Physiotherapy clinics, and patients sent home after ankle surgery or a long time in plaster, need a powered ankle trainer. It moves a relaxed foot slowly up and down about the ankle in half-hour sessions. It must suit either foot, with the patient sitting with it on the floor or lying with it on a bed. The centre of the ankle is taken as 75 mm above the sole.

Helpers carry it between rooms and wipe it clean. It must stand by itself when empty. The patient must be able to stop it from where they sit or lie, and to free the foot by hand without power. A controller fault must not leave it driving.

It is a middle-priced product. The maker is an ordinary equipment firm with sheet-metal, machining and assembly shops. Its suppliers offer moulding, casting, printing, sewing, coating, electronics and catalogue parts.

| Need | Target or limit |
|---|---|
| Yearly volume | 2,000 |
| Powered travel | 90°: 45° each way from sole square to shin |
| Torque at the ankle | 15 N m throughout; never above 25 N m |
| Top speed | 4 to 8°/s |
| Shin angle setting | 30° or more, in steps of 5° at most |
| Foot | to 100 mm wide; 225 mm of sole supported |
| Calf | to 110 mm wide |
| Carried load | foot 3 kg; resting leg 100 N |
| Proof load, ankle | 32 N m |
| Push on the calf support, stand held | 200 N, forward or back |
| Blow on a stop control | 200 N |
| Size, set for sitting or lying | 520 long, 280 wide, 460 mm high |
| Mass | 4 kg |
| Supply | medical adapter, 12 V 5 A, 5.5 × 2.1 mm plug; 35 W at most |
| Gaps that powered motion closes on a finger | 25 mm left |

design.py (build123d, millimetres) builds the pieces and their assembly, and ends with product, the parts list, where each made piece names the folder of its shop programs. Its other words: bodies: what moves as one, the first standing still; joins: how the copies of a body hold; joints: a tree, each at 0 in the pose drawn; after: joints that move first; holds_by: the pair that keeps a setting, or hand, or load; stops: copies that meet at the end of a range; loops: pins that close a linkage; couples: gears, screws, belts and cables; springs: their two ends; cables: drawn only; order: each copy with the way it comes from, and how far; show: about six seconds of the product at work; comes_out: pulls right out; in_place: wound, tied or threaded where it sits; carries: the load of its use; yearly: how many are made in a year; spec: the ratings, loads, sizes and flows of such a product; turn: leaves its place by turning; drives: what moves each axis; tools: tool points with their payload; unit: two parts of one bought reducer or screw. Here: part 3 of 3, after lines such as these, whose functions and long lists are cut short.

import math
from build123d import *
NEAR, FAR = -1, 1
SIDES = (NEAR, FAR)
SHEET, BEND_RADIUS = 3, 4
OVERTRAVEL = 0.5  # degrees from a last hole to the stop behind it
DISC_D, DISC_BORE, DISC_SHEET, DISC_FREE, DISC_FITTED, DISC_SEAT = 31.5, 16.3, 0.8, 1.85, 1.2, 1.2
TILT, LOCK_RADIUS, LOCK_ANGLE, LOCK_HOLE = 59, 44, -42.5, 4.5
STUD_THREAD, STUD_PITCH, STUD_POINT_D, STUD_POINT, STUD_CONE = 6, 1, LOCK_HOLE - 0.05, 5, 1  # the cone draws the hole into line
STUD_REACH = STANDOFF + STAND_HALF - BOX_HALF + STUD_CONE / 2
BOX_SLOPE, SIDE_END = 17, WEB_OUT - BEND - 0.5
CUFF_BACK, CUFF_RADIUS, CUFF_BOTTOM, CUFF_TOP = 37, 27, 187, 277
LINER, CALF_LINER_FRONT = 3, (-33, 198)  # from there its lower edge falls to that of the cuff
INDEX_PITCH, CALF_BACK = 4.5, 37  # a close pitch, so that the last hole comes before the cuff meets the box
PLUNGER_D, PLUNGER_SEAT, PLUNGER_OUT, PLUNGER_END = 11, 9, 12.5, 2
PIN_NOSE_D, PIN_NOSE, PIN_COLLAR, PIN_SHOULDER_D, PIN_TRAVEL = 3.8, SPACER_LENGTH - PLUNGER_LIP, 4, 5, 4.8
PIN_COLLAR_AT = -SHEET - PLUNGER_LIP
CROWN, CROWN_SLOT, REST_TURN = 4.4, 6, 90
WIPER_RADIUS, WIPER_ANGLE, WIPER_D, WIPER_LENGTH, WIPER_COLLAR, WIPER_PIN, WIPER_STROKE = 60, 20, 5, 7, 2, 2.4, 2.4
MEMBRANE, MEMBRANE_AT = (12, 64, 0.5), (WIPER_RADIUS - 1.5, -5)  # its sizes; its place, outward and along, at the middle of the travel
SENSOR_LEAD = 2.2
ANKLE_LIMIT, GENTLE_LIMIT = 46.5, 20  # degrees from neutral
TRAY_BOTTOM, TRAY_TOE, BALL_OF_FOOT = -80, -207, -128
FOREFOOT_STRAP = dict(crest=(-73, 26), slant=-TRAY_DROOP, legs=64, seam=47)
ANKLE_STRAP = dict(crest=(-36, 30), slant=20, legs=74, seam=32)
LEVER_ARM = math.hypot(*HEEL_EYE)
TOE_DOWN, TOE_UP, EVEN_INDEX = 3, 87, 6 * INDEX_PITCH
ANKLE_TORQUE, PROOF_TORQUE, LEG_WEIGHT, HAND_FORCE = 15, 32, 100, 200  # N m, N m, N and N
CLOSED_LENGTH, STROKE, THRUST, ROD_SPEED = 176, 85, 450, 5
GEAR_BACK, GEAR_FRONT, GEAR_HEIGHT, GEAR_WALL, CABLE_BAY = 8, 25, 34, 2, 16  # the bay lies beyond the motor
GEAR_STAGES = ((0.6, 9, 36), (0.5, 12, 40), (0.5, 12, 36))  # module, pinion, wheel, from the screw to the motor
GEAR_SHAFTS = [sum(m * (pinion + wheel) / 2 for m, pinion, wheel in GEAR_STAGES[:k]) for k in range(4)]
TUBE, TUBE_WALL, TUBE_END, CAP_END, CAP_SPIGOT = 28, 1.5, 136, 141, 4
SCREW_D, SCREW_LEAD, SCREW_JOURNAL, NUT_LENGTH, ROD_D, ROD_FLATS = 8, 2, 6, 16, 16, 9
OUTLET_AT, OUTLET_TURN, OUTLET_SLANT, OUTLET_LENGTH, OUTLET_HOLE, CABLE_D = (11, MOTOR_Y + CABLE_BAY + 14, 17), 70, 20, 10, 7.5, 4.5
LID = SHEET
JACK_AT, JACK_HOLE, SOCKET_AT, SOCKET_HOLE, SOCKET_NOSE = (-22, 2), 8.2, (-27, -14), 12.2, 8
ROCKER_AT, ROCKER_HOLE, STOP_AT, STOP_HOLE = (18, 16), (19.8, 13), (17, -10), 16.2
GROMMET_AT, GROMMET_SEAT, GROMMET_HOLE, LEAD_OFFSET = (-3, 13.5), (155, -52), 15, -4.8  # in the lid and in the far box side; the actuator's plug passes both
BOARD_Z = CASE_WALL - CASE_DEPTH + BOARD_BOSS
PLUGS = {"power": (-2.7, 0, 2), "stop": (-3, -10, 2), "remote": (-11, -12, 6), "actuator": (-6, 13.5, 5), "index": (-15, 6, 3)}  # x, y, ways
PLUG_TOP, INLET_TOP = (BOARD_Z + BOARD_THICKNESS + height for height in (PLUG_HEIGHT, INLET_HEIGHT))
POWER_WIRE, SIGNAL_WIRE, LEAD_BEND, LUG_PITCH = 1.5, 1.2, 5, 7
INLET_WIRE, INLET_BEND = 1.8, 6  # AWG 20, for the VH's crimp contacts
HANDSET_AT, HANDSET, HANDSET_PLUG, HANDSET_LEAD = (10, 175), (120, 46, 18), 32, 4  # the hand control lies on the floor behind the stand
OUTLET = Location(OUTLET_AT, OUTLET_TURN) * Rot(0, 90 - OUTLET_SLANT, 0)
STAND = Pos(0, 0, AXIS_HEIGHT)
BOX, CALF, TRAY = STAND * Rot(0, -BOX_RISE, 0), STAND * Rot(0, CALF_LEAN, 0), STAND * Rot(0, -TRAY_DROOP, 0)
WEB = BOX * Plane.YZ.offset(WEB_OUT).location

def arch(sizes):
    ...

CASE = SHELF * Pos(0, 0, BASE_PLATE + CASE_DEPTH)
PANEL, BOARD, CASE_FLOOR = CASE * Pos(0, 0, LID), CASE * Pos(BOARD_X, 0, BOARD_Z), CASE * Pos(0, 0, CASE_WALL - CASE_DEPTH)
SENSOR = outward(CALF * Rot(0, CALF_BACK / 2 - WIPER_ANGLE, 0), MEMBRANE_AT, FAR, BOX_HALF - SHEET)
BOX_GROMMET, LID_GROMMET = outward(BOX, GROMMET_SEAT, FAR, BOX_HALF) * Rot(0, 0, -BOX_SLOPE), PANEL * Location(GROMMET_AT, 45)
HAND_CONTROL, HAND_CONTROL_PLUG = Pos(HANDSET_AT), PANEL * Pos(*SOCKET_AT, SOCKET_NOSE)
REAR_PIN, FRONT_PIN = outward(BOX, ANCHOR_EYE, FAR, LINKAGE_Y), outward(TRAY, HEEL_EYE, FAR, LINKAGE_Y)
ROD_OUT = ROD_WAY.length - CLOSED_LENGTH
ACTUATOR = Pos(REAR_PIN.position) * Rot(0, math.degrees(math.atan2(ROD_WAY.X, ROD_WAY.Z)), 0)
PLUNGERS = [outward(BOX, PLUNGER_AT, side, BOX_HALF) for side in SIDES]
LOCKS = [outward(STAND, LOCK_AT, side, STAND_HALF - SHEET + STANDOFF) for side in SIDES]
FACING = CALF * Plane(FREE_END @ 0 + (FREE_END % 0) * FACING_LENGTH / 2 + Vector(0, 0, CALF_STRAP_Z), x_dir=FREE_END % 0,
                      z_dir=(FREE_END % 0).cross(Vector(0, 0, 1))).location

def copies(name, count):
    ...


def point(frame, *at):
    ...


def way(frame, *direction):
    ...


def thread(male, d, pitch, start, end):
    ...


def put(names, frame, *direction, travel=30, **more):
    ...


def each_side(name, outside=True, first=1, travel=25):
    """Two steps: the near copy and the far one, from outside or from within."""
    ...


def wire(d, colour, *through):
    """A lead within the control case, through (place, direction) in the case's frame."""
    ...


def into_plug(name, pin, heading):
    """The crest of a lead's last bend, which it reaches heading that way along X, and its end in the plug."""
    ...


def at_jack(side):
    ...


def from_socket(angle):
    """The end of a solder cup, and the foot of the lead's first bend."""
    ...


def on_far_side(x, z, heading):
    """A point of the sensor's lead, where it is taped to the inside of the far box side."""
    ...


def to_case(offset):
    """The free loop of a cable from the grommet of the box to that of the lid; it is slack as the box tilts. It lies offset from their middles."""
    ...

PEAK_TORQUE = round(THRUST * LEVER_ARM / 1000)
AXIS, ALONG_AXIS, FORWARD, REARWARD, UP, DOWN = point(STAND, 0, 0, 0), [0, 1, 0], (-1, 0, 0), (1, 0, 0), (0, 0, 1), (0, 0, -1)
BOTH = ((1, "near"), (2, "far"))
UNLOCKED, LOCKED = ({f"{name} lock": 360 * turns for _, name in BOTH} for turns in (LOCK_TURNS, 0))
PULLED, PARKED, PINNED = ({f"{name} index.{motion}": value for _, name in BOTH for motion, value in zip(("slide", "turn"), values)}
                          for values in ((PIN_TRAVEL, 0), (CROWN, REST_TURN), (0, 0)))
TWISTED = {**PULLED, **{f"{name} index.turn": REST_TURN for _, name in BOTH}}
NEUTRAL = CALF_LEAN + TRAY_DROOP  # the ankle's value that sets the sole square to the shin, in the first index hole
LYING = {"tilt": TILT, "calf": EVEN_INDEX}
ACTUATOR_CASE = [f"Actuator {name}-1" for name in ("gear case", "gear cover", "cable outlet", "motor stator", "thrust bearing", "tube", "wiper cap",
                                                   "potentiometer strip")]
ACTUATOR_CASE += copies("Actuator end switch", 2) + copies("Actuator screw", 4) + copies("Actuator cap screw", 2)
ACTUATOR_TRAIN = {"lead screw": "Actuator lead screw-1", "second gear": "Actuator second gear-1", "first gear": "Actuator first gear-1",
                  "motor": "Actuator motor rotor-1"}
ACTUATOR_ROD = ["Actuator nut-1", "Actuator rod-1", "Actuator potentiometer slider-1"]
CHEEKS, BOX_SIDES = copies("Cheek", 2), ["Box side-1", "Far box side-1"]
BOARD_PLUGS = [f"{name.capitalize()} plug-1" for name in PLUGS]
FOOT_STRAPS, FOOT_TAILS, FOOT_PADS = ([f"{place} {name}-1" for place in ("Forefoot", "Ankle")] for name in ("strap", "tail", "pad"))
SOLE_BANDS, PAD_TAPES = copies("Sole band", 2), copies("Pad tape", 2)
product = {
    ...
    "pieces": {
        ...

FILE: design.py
        "Strap ring": {"bought": "rectangular ring for 40 mm webbing, 41 x 20 inside, wire 2.5", "material": "steel", "finish": "chrome", "grams": 5},

        "Foot screw": {"bought": "ISO7380 M4x12", "finish": "stainless steel"},
        "Foot nut": {"bought": "ISO10511 M4"},
        "Pivot washer": {"bought": "ISO7089 M6", "finish": "stainless steel"},
        "Pivot screw": {"bought": "ISO7380 M6x12", "finish": "stainless steel"},
        "Lock standoff": {"bought": "STANDOFF M6x8"},
        "Disc spring": {"bought": f"disc spring DIN 2093 C {DISC_D} x {DISC_BORE} x {DISC_SHEET}, free height {DISC_FREE}, 687 N", "material": "spring steel",
                        "finish": "blackened steel", "grams": 3.6},
        "Stop peg": {"bought": "ISO4762 M5x6", "finish": "stainless steel"},
        "Peg washer": {"bought": "ISO7089 M5", "finish": "stainless steel"},
        "Peg nut": {"bought": "CLINCH M5"},
        "Guide screw": {"bought": "ISO7380 M5x10", "finish": "stainless steel"},
        "Index sensor": {"bought": "membrane potentiometer 10 kOhm, 50 mm, self-adhesive, with a 2.2 mm lead and plug", "material": "PET", "finish": "black plastic", "grams": 2},
        "Sensor wiper": {"bought": f"press-in spring plunger 5 x 7 with collar, acetal pin, stroke {WIPER_STROKE}, 1 to 2 N", "material": "stainless steel",
                         "finish": "stainless steel", "grams": 0.6},
        "Anchor screw": {"bought": "ISO10642 M3x10", "finish": "stainless steel"},
        "Fork screw": {"bought": "ISO10642 M4x12", "finish": "stainless steel"},
        "E-clip": {"bought": "DIN6799 4"},
        "Case nut": {"bought": "CLINCH M3"},
        "Case screw": {"bought": "ISO7380 M3x10", "finish": "stainless steel"},
        "Board screw": {"bought": "TAPPING 2.9x6.5"},
        "Lid screw": {"bought": "TAPPING 2.9x9.5"},
        "Power jack": {"bought": "JACK 5.5x2.1"},
        "Jack nut": {"bought": "panel nut M8x1", "material": "brass", "finish": "chrome", "grams": 1, "threads": [thread(False, 8, 1, [0, 0, 0], [0, 0, 2.5])]},
        "Remote socket": {"bought": "screw-locking panel socket, 6 poles, M12x1", "material": "brass", "finish": "chrome", "grams": 8,
                          "threads": [thread(True, 12, 1, [0, 0, 0], [0, 0, -9]), thread(True, 12, 1, [0, 0, 1.5], [0, 0, SOCKET_NOSE])]},
        "Hand control": {"bought": "wired hand control 5 V, serial, with display, six keys and a normally closed stop key, lead 1.5 m", "material": "ABS",
                         "finish": "white plastic", "grams": 110},
        "Hand control plug": {"bought": "screw-locking cable plug, 6 poles, M12x1", "material": "brass", "finish": "chrome", "grams": 12,
                              "threads": [thread(False, 12, 1, [0, 0, -5], [0, 0, 0])]},
        "Socket nut": {"bought": "panel nut M12x1", "material": "brass", "finish": "chrome", "grams": 1.5,
                       "threads": [thread(False, 12, 1, [0, 0, 0], [0, 0, 3])]},
        "Main switch": {"bought": "SWITCH rocker"},
        "Stop button": {"bought": "latching mushroom stop button 16 mm, short body, head 27, normally closed, 24 V 5 A", "material": "PA6",
                        "finish": "#c0281e plastic", "grams": 12, "threads": [thread(True, 16, 1, [0, 0, 0], [0, 0, -9])]},
        "Stop button nut": {"bought": "panel nut M16x1", "material": "PA6", "finish": "black plastic", "grams": 1,
                            "threads": [thread(False, 16, 1, [0, 0, 0], [0, 0, 4])]},
        "Cable grommet": {"bought": "split strain relief grommet for cables of 4.5 and 2.2 mm, hole 15, wall 3", "material": "rubber", "finish": "black rubber", "grams": 1.5},
        "Power plug": {"bought": "JST VH header with plug, 2 ways, 10 A", "material": "PA6", "finish": "white plastic", "grams": 1.3},
        **{f"{name.capitalize()} plug": {"bought": f"JST XH header with plug, {ways} ways, 3 A", "material": "PA6", "finish": "white plastic", "grams": 0.3 * ways}
           for name, (_, _, ways) in PLUGS.items() if name != "power"},
    },
    "bodies": {
        "stand": ["Base plate-1", *CHEEKS, *copies("Gusset", 2), "Shelf-1"],
        **{f"{name} knob": [f"Lock stud-{k}", f"Lock knob-{k}"] for k, name in BOTH},
        "box": [*BOX_SIDES, "End plate-1", *copies("Pivot bush", 2), *copies("Disc spring", 2), *copies("Friction ring", 2), *copies("Guide screw", 2),
                *copies("Guide spacer", 2), *copies("Index body", 2), *copies("Index spring", 2), "Index sensor-1", "Anchor-1", *copies("Anchor screw", 4),
                "Clevis pin-1", "E-clip-1", "Cable grommet-1"],
        **{f"{name} pin": [f"Index pin-{k}", f"Index knob-{k}"] for k, name in BOTH},
        "calf": ["Calf shell-1", "Calf liner-1", "Ankle bush-3", "Ankle bush-4", "Sensor wiper-1", *copies("Angle scale", 2), "Calf strap-1", "Strap facing-1",
                 "Strap ring-1"],
        "tray": ["Foot tray-1", "Heel plate-1", "Foot liner-1", *copies("Ankle bush", 2), *copies("Stop peg", 2), "Heel fork-1", *copies("Fork screw", 2),
                 *copies("Peg nut", 4), *copies("Peg washer", 2), "Clevis pin-2", "E-clip-2", *SOLE_BANDS, *FOOT_STRAPS, *FOOT_TAILS, *FOOT_PADS, *PAD_TAPES],
        "actuator": ACTUATOR_CASE,
        "rod": ACTUATOR_ROD,
        **{name: [copy, "Actuator E-clip-1"] if name == "lead screw" else [copy] for name, copy in ACTUATOR_TRAIN.items()},
    },
    "joins": [
        # Stand, box and tray are TIG-welded in jigs, with fillets in their inside corners, and coated afterwards.
        *([plate, "Base plate-1", "weld"] for plate in CHEEKS),
        *([piece, other, "weld"] for piece, plate in zip(copies("Gusset", 2), CHEEKS) for other in (plate, "Base plate-1")),
        ["Shelf-1", "Cheek-2", "weld"],
        *([plate, "End plate-1", "weld"] for plate in BOX_SIDES),
        ["Heel plate-1", "Foot tray-1", "weld"],
        # Standoffs, case nuts and peg nuts are not plain press fits but self-clinching: the sheet flows into their grooves
        *([piece, plate, "press"] for piece, plate in zip(copies("Lock standoff", 2), CHEEKS)),
        *([nut, "Shelf-1", "press"] for nut in copies("Case nut", 2)),
        *([nut, "Foot tray-1", "press"] for nut in copies("Peg nut", 4)),
        *([foot, "Shelf-1", "glue"] for foot in copies("Shelf foot", 2)),
        *([knob, stud, "overmould"] for knob, stud in zip(copies("Lock knob", 2), copies("Lock stud", 2))),
        *([bush, plate, "press"] for bush, plate in zip(copies("Pivot bush", 2), BOX_SIDES)),
        *([washer, bush, "press"] for washer, bush in zip(copies("Friction ring", 2), copies("Pivot bush", 2))),
        *([bush, shell, "press"] for bush, shell in zip(copies("Ankle bush", 4), 2 * ["Foot tray-1"] + 2 * ["Calf shell-1"])),
        *([body, plate, "stake"] for body, plate in zip(copies("Index body", 2), BOX_SIDES)),
        ["Sensor wiper-1", "Calf shell-1", "press"],
        ["Index sensor-1", "Far box side-1", "glue"],
        # The glue on these threads is a medium thread locker, which a key undoes. The pivot screws take 3.5 N m, on seats that are masked from the coat.
        *([f"{piece}-{k}", f"{pin}-{k}", "glue"] for k, _ in BOTH
          for piece, pin in (("Pivot screw", "Pivot pin"), ("Index knob", "Index pin"), ("Guide screw", "Guide spacer"))),
        *([screw, "Anchor-1", "glue"] for screw in copies("Anchor screw", 4)),
        *([screw, "Heel fork-1", "glue"] for screw in copies("Fork screw", 2)),
        *([piece, "Calf shell-1", "glue"] for piece in ["Calf liner-1", *copies("Angle scale", 2)]),
        *(["Foot liner-1", piece, "glue"] for piece in ("Foot tray-1", "Heel plate-1")),
        # Each band has its strap at the near end, and its tail and pad at the far end. Strap and tail lap by 115 mm of hook and loop.
        *([*pair, "sew"] for pieces in ((FOOT_STRAPS, SOLE_BANDS), (FOOT_TAILS, SOLE_BANDS), (FOOT_PADS, FOOT_TAILS), (PAD_TAPES, FOOT_PADS))
          for pair in zip(*pieces)),
        ["Strap facing-1", "Calf strap-1", "sew"],
        # Double-sided tape keeps calf strap and bands from creeping round their shells; the slots carry their load.
        ["Calf strap-1", "Calf shell-1", "glue"],
        *([band, "Foot tray-1", "glue"] for band in SOLE_BANDS),
        *([f"Actuator {name}-1", "Actuator gear case-1", "press"] for name in ("thrust bearing", "cable outlet")),
        ["Actuator nut-1", "Actuator rod-1", "crimp"],
        ["Actuator potentiometer strip-1", "Actuator tube-1", "glue"],
        *([switch, "Actuator potentiometer strip-1", "solder"] for switch in copies("Actuator end switch", 2)),
        *([plug, "Control board-1", "solder"] for plug in BOARD_PLUGS),
        ["Main switch-1", "Control lid-1", "snap"],
        ["Cable grommet-1", "Far box side-1", "snap"],
        ["Cable grommet-2", "Control lid-1", "snap"],
    ],
    "joints": [
        *({"name": f"{name} lock", "type": "screw", "on": "stand", "moves": f"{name} knob", "at": point(lock, 0, 0, 0), "axis": way(lock, 0, 0, 1),
           "pitch": STUD_PITCH, "range": [0, 360 * (STUD_REACH - STUD_POINT) / STUD_PITCH], "comes_out": True} for (_, name), lock in zip(BOTH, LOCKS)),
        # Each end has a hole; both studs hold it, by their points in shear
        {"name": "tilt", "type": "hinge", "on": "stand", "moves": "box", "at": AXIS, "axis": ALONG_AXIS, "range": [-OVERTRAVEL, TILT + OVERTRAVEL],
         "after": UNLOCKED, "holds_by": ["Lock stud-1", "Box side-1"]},
        *({"name": f"{name} index", "type": "turn-slide", "on": "box", "moves": f"{name} pin", "at": point(plunger, 0, 0, 0), "axis": way(plunger, 0, 0, 1),
           "range": {"slide": [0, PIN_TRAVEL], "turn": [0, REST_TURN]}, "after": {f"{name} index.slide": PIN_TRAVEL}} for (_, name), plunger in zip(BOTH, PLUNGERS)),
        # Both index pins hold it
        {"name": "calf", "type": "hinge", "on": "box", "moves": "calf", "at": AXIS, "axis": ALONG_AXIS, "range": [-OVERTRAVEL, CALF_BACK],
         "after": {**PARKED, "tilt": 0, "ankle": NEUTRAL}, "holds_by": ["Index pin-1", "Calf shell-1"]},
        # The actuator's end switches end this range, upright or lying. In the other index holes the stop pegs take one end of it away.
        {"name": "ankle", "type": "hinge", "on": "box", "moves": "tray", "at": AXIS, "axis": ALONG_AXIS, "range": [-TOE_DOWN, TOE_UP],
         "after": {**PARKED, "tilt": 0, "calf": EVEN_INDEX}},
        {"name": "rock", "type": "hinge", "on": "box", "moves": "actuator", "at": point(ACTUATOR, 0, 0, 0), "axis": ALONG_AXIS, "range": [-5, 1]},
        {"name": "stroke", "type": "slide", "on": "actuator", "moves": "rod", "at": point(ACTUATOR, 0, 0, CAP_END), "axis": way(ACTUATOR, 0, 0, 1),
         "range": [-ROD_OUT, STROKE - ROD_OUT]},
        *({"name": name, "type": "hinge", "on": "actuator", "moves": name, "at": point(ACTUATOR, 0, y, GEAR_FRONT - 5), "axis": way(ACTUATOR, 0, 0, 1)}
          for name, y in zip(ACTUATOR_TRAIN, GEAR_SHAFTS)),
    ],
    "loops": [{"between": ["rod", "tray"], "at": point(FRONT_PIN, 0, 0, 0), "axis": ALONG_AXIS}],
    "couples": [
        {"follows": "lead screw", "drive": "stroke", "ratio": -360 / SCREW_LEAD, "between": ["Actuator lead screw-1", "Actuator nut-1"], "unit": True},
        *({"follows": faster, "drive": slower, "ratio": -wheel / pinion, "between": [ACTUATOR_TRAIN[faster], ACTUATOR_TRAIN[slower]], "unit": True}
          for slower, faster, (_, pinion, wheel) in zip(ACTUATOR_TRAIN, list(ACTUATOR_TRAIN)[1:], GEAR_STAGES)),
    ],
    # Rated and peak are the same 450 N, on the shortest and the longest lever arm, 42 and 59 mm; the speed is 4.8 to 6.9 degrees a second.
    # It has no brake: the lead screw locks itself
    "drives": [{"joint": "ankle", "by": ["Actuator motor stator-1", "Actuator motor rotor-1"], "rated": 18, "peak": PEAK_TORQUE,
                "speed": round(math.degrees(ROD_SPEED / LEVER_ARM)), "brake": True}],
    "tools": [{"on": "Foot tray-1", "at": point(TRAY, -80, 0, TRAY_BOTTOM + SHEET + LINER), "payload_kg": 3}],
    "stops": [
        *({"joint": "tilt", "at": at, "between": ["Box side-1", "Gusset-1"]} for at in (-OVERTRAVEL, TILT + OVERTRAVEL)),
        *({"joint": "ankle", "at": NEUTRAL + EVEN_INDEX + side * ANKLE_LIMIT, "between": ["Stop peg-1", "Calf shell-1"]} for side in SIDES),
        {"joint": "calf", "at": -OVERTRAVEL, "between": ["Calf shell-1", "Guide spacer-1"]},
        # The cuff comes down on the end plate's lip, with its strap between.
        {"joint": "calf", "at": CALF_BACK, "between": ["Calf strap-1", "End plate-1"]},
        *({"joint": f"{name} index.slide", "at": at, "between": [f"{piece}-{k}", f"Index body-{k}"]}
          for k, name in BOTH for at, piece in ((0, "Index knob"), (PIN_TRAVEL, "Index pin"))),
    ],
    "springs": [{"copy": f"Index spring-{k}", "from": ["box", point(plunger, 0, 0, PLUNGER_OUT - PLUNGER_END)],
                 "to": [f"{name} pin", point(plunger, 0, 0, PIN_COLLAR_AT + PIN_COLLAR)]} for (k, name), plunger in zip(BOTH, PLUNGERS)],
    # Electrics
    # 12 V 5 A: from the mains adapter to the power jack, the main switch, the power plug, a 3 A fuse and a suppressor.
    # Motor rail, 12 V 2 A: from the fuse through the stop button (stop plug), which is normally closed, a MOSFET and a shunt, to the bridge
    #   of four MOSFETs for 5 A, which starts the motor on a ramp. Two things in series on the board keep the first MOSFET on:
    #   - the shunt monitor's comparator, which latches it off at 1.66 A, or 16 to 22 N m by the lever arm, without the controller;
    #   - a watchdog, which needs a pulse each 20 ms. The controller sends it through the hand control's stop key (remote plug 1, 5), so the key,
    #     a broken core, a core crushed onto ground or 5 V, and a hung controller each cut the rail. A session starts only once the key has been seen to cut it.
    #   The watchdog also resets the latch: at power-up and whenever the pulses pause, so only while the rail is off.
    # 5 V 0.1 A: from a 78L05 on the board to the ATtiny1614, the watchdog, the shunt monitor, both potentiometers and the hand control.
    # Motor: from the bridge by actuator plug 4, 5 and the black cable; both end switches lie in its line, each with a diode. No brake, no fan.
    # Stroke potentiometer: by the same cable, actuator plug 1 to 3, to an analog input. Index sensor: by its lead and the index plug, to another.
    # The controller takes the one from the other, so that the angle limits hold against the shin. Neither track is used to its ends, and each
    #   wiper has a resistor to ground, so an open wiper or core reads out of range, and the drive stops.
    #   It works out the torque from lever arm and current, less the idle current of its test run, and backs off at the torque that is set, 15 N m at most.
    # Hand control: 5 V and a serial line, for its keys and its display of angle, limits, speed and torque; remote plug 2 to 4 and 6, remote socket.
    # The adapter (class II, so there is no earth) plugs in from outside, and is left out
    "cables": [
        # It leaves the far end of the gear case, and loops down along the far side, clear of the cuff in the last index hole.
        {"d": CABLE_D, "finish": "black rubber", "through": [
            ["actuator", point(ACTUATOR * OUTLET, 0, 0, OUTLET_LENGTH), way(ACTUATOR * OUTLET, 0, 0, 1)],
            ["actuator", point(ACTUATOR, 16, 97, 32), way(ACTUATOR, -0.1, 0.8, 1)],
            ["actuator", point(ACTUATOR, 8, 102, 52), way(ACTUATOR, -0.7, 0, 1)],
            ["box", point(BOX_GROMMET, 4, -12, -15), way(BOX_GROMMET, -0.5, 1, 0.3)],
            *to_case(0),
            ["stand", point(BOARD, *PLUGS["actuator"][:2], PLUG_TOP - BOARD_Z), way(CASE, *DOWN)]]},
        {"d": SENSOR_LEAD, "finish": "grey plastic", "through": [
            ["box", point(SENSOR, 0, MEMBRANE[1] / 2, -SENSOR_LEAD / 2), way(SENSOR, 0, 1, 0)],
            on_far_side(34, -86, 0), on_far_side(112, -65, BOX_SLOPE),
            ["box", point(BOX_GROMMET, LEAD_OFFSET - 8, 0, -11), way(BOX_GROMMET, *REARWARD)],
            *to_case(LEAD_OFFSET),
            ["stand", point(BOARD, *PLUGS["index"][:2], PLUG_TOP - BOARD_Z), way(CASE, *DOWN)]]},
        {"d": HANDSET_LEAD, "finish": "grey plastic", "through": [
            ["stand", point(HAND_CONTROL_PLUG, 0, 0, HANDSET_PLUG), list(UP)],
            ["stand", point(HAND_CONTROL_PLUG, -22, -6, HANDSET_PLUG + 20), list(REARWARD)],
            ["stand", point(HAND_CONTROL, HANDSET[0] / 2 + 18, -18, 32), list(DOWN)],
            ["stand", point(HAND_CONTROL, HANDSET[0] / 2, 0, HANDSET[2] / 2), list(FORWARD)]]},
        wire(INLET_WIRE, "red", at_jack(FAR), ((-2, 6, -9), (1, 0.3, 0)), ((ROCKER_AT[0] - LUG_PITCH / 2 - 0.4, ROCKER_AT[1], -10.5), REARWARD)),
        wire(INLET_WIRE, "red", ((ROCKER_AT[0] + LUG_PITCH / 2, ROCKER_AT[1] - 2.4, -12.5), (0, -1, 0)), *into_plug("power", 1, FORWARD)),
        wire(INLET_WIRE, "black", at_jack(NEAR), *into_plug("power", 0, REARWARD)),
        *(wire(POWER_WIRE, "yellow", ((STOP_AT[0] - 1.4, STOP_AT[1] + side * LUG_PITCH / 2, PLUG_TOP + LEAD_BEND), FORWARD), *into_plug("stop", pin, FORWARD))
          for pin, side in enumerate(SIDES)),
        *(wire(SIGNAL_WIRE, "grey", *from_socket(angle), *into_plug("remote", pin, REARWARD)) for pin, angle in enumerate((240, 300, 180, 0, 60, 120))),
    ],
    "order": [
        {"group": "board", "steps": [{"put": ["Control board-1"]}, put(BOARD_PLUGS, CASE, *UP)]},
        {"group": "stand", "steps": [
            {"put": ["Base plate-1"]},
            *(put(plate, STAND, 0, side, 0) for plate, side in zip(CHEEKS, SIDES)),
            put(copies("Gusset", 2), STAND, 0, 0, 1, travel=200),
            put("Shelf-1", STAND, 0, FAR, 0),
            *each_side("Lock standoff", outside=False),
            put([*copies("Case nut", 2), *copies("Shelf foot", 2)], STAND, *DOWN),
            put(copies("Rubber foot", 4), STAND, 0, 0, -1),
            put(copies("Foot screw", 4), STAND, 0, 0, -1),
            put(copies("Foot nut", 4), STAND, 0, 0, 1),
            put("Control case-1", CASE, *UP),
            put(copies("Case screw", 2), CASE, *UP, travel=50),
            put("@board", CASE, *UP, travel=50),
            put(copies("Board screw", 4), CASE, *UP, travel=50)]},
        {"group": "lid", "steps": [
            {"put": ["Control lid-1"]},
            put(["Stop button-1", "Remote socket-1"], CASE, *UP),
            put(["Stop button nut-1", "Socket nut-1"], CASE, *DOWN),
            put(["Power jack-1", "Main switch-1"], CASE, *UP),
            put("Jack nut-1", CASE, *DOWN)]},
        {"group": "drive", "steps": [
            {"put": [*ACTUATOR_CASE, *ACTUATOR_TRAIN.values(), "Actuator E-clip-1", *ACTUATOR_ROD]},
            put("Anchor-1", BOX, 1, 0, 0),
            put("Clevis pin-1", BOX, 0, FAR, 0),
            put("E-clip-1", BOX, -1, 0, 0, travel=8)]},
        {"group": "calf", "steps": [
            {"put": ["Calf shell-1"]},
            *each_side("Ankle bush", outside=False, first=3),
            put("Sensor wiper-1", CALF, 0, FAR, 0),
            *each_side("Angle scale"),
            put("Calf liner-1", CALF, 0, 0, 1, travel=100)]},
        {"group": "tray", "steps": [
            {"put": ["Foot tray-1"]},
            put("Heel plate-1", TRAY, 1, 0, 0),
            *each_side("Peg nut", outside=False),
            *each_side("Peg nut", outside=False, first=3),
            *each_side("Peg washer"),
            *each_side("Stop peg"),
            *each_side("Ankle bush"),
            put("Heel fork-1", TRAY, 1, 0, 0),
            put(copies("Fork screw", 2), TRAY, -1, 0, 0),
            put("Foot liner-1", TRAY, 0, 0, 1, travel=120)]},
        {"put": ["End plate-1"]},
        put(BOX_SIDES, BOX, -1, 0, 0),
        *each_side("Pivot bush", outside=False),
        *each_side("Friction ring"),
        *each_side("Index body"),
        *each_side("Index spring", outside=False),
        *each_side("Index pin", outside=False),
        *each_side("Index knob"),
        put("Index sensor-1", BOX, 0, NEAR, 0),
        *each_side("Disc spring", outside=False),
        # The index pins stand in their rest position while the calf shell goes in, from in front and above. The guide spacers then tie it to the box.
        put("@calf", CALF, -2, 0, 1, travel=160,
            aside={f"Index {piece}-{k}": way(plunger, 0, 0, CROWN) for piece in ("pin", "knob") for (k, _), plunger in zip(BOTH, PLUNGERS)}),
        *each_side("Guide spacer", outside=False),
        *each_side("Guide screw"),
        put("@drive", BOX, -1, 0, 0),
        put(copies("Anchor screw", 4), WEB, 0, 0, 1),
        # Both plugs go through the open hole; then the grommet closes round their cables.
        put("Cable grommet-1", BOX, 0, FAR, 0),
        put("@tray", TRAY, 0, 0, -1, travel=160),
        *each_side("Pivot pin", outside=False),
        put("Clevis pin-2", TRAY, 0, FAR, 0),
        put("E-clip-2", TRAY, 1, 0, 0, travel=8),
        # The pins, drawn back by the length of their spigots, keep the three shells in line while the stand goes over them. The disc springs
        # are still free then, and the box sides give way by their end play; only the pivot screws press the brake.
        put("@stand", STAND, 0, 0, -1, travel=180, aside={f"Pivot pin-{k + 1}": [0, -side * SHEET, 0] for k, side in enumerate(SIDES)}),
        *each_side("Pivot washer"),
        *each_side("Pivot screw"),
        # The same plugs go through the lid and onto the board.
        put("@lid", CASE, *UP),
        put(copies("Lid screw", 2), CASE, *UP),
        put("Cable grommet-2", CASE, *UP),
        # Each knob is moulded on its stud, and not pushed on
        *({"group": f"{name} knob", "steps": [{"put": [f"Lock stud-{k}"]}, put(f"Lock knob-{k}", lock, 0, 0, 1)]} for (k, name), lock in zip(BOTH, LOCKS)),
        put("@near knob", STAND, 0, -1, 0),
        put("@far knob", STAND, 0, 1, 0),
        put("Hand control plug-1", CASE, *UP),
        put("Hand control-1", STAND, *UP),
        # The straps are sewn flat, and then threaded through their slots
        *({"group": f"foot strap {k + 1}", "steps": [
            {"put": [FOOT_PADS[k]]},
            put(PAD_TAPES[k], arch(sizes), 0, 0, 1),
            put(FOOT_TAILS[k], arch(sizes), 0, 0, 1, travel=80),
            put(FOOT_STRAPS[k], arch(sizes), 0, 0, 1, travel=80),
            put(SOLE_BANDS[k], TRAY, 0, 0, -1, travel=80)]} for k, sizes in enumerate((FOREFOOT_STRAP, ANKLE_STRAP))),
        {"group": "calf strap", "steps": [{"put": ["Strap ring-1"]}, {"put": ["Calf strap-1"], "in_place": "threaded"},
                                          put("Strap facing-1", FACING, *UP, travel=5)]},
        *({"put": [f"@{name}"], "in_place": "threaded"} for name in ("foot strap 1", "foot strap 2", "calf strap")),
    ],
    "show": [
        {"move": {"ankle": NEUTRAL + 30, "tilt": 0, "calf": 0}, "seconds": 0.9},
        {"move": {"ankle": -TOE_DOWN, "tilt": 0, "calf": 0}, "seconds": 0.9},
        {"move": {**UNLOCKED, **PULLED, "ankle": NEUTRAL, "tilt": 0, "calf": 0}, "seconds": 0.4},
        *({"move": {**pins, "ankle": NEUTRAL, "tilt": 0, "calf": 0}, "seconds": 0.2} for pins in (TWISTED, PARKED)),
        {"move": {**LYING, **PARKED, "ankle": NEUTRAL}, "seconds": 1},
        *({"move": {**LYING, **pins, "ankle": NEUTRAL}, "seconds": 0.2} for pins in (TWISTED, PULLED)),
        {"move": {**LYING, **LOCKED, **PINNED, "ankle": NEUTRAL}, "seconds": 0.4},
        {"move": {**LYING, **PINNED, "ankle": -TOE_DOWN}, "seconds": 0.6},
        {"move": {**LYING, **PINNED, "ankle": TOE_UP}, "seconds": 1.6},
    ],
    # Lying, the end of the box bears on the bed 185 behind the axis. The empty trainer then stands under 110 N in the cuff, and with the foot under 160 N.
    # Upright, it rights itself with 1.9 N m, and the foot goes in before the calf is laid in the cuff.
    "carries": [{"on": ["Foot tray-1"], "newtons": LEG_WEIGHT}],
    "spec": {
        "size": [400, None, 400],
        "grams": 3500,
        "volts": 12, "watts": 35,
        "work": [{"drive": "stroke", "by": "motor", "out": "ankle", "travel": TOE_DOWN + TOE_UP, "newtons": 1000 * ANKLE_TORQUE, "rated": THRUST}],
        "loads": [{"joint": "ankle", "newton_metres": PROOF_TORQUE},
                  *({"on": "Calf shell-1", "newtons": HAND_FORCE, "way": way(CALF, sense, 0, 0), "at": point(CALF, CUFF_BACK, 0, CUFF_TOP - 20)}
                    for sense in (1, -1)),
                  {"on": "Foot tray-1", "newtons": 1000 * PROOF_TORQUE / -BALL_OF_FOOT, "way": way(TRAY, *DOWN),
                   "at": point(TRAY, BALL_OF_FOOT, 0, TRAY_BOTTOM + SHEET)},
                  {"on": "Stop button-1", "newtons": HAND_FORCE, "way": way(CASE, *DOWN), "at": point(CASE, *STOP_AT, LID)}],
    },
}
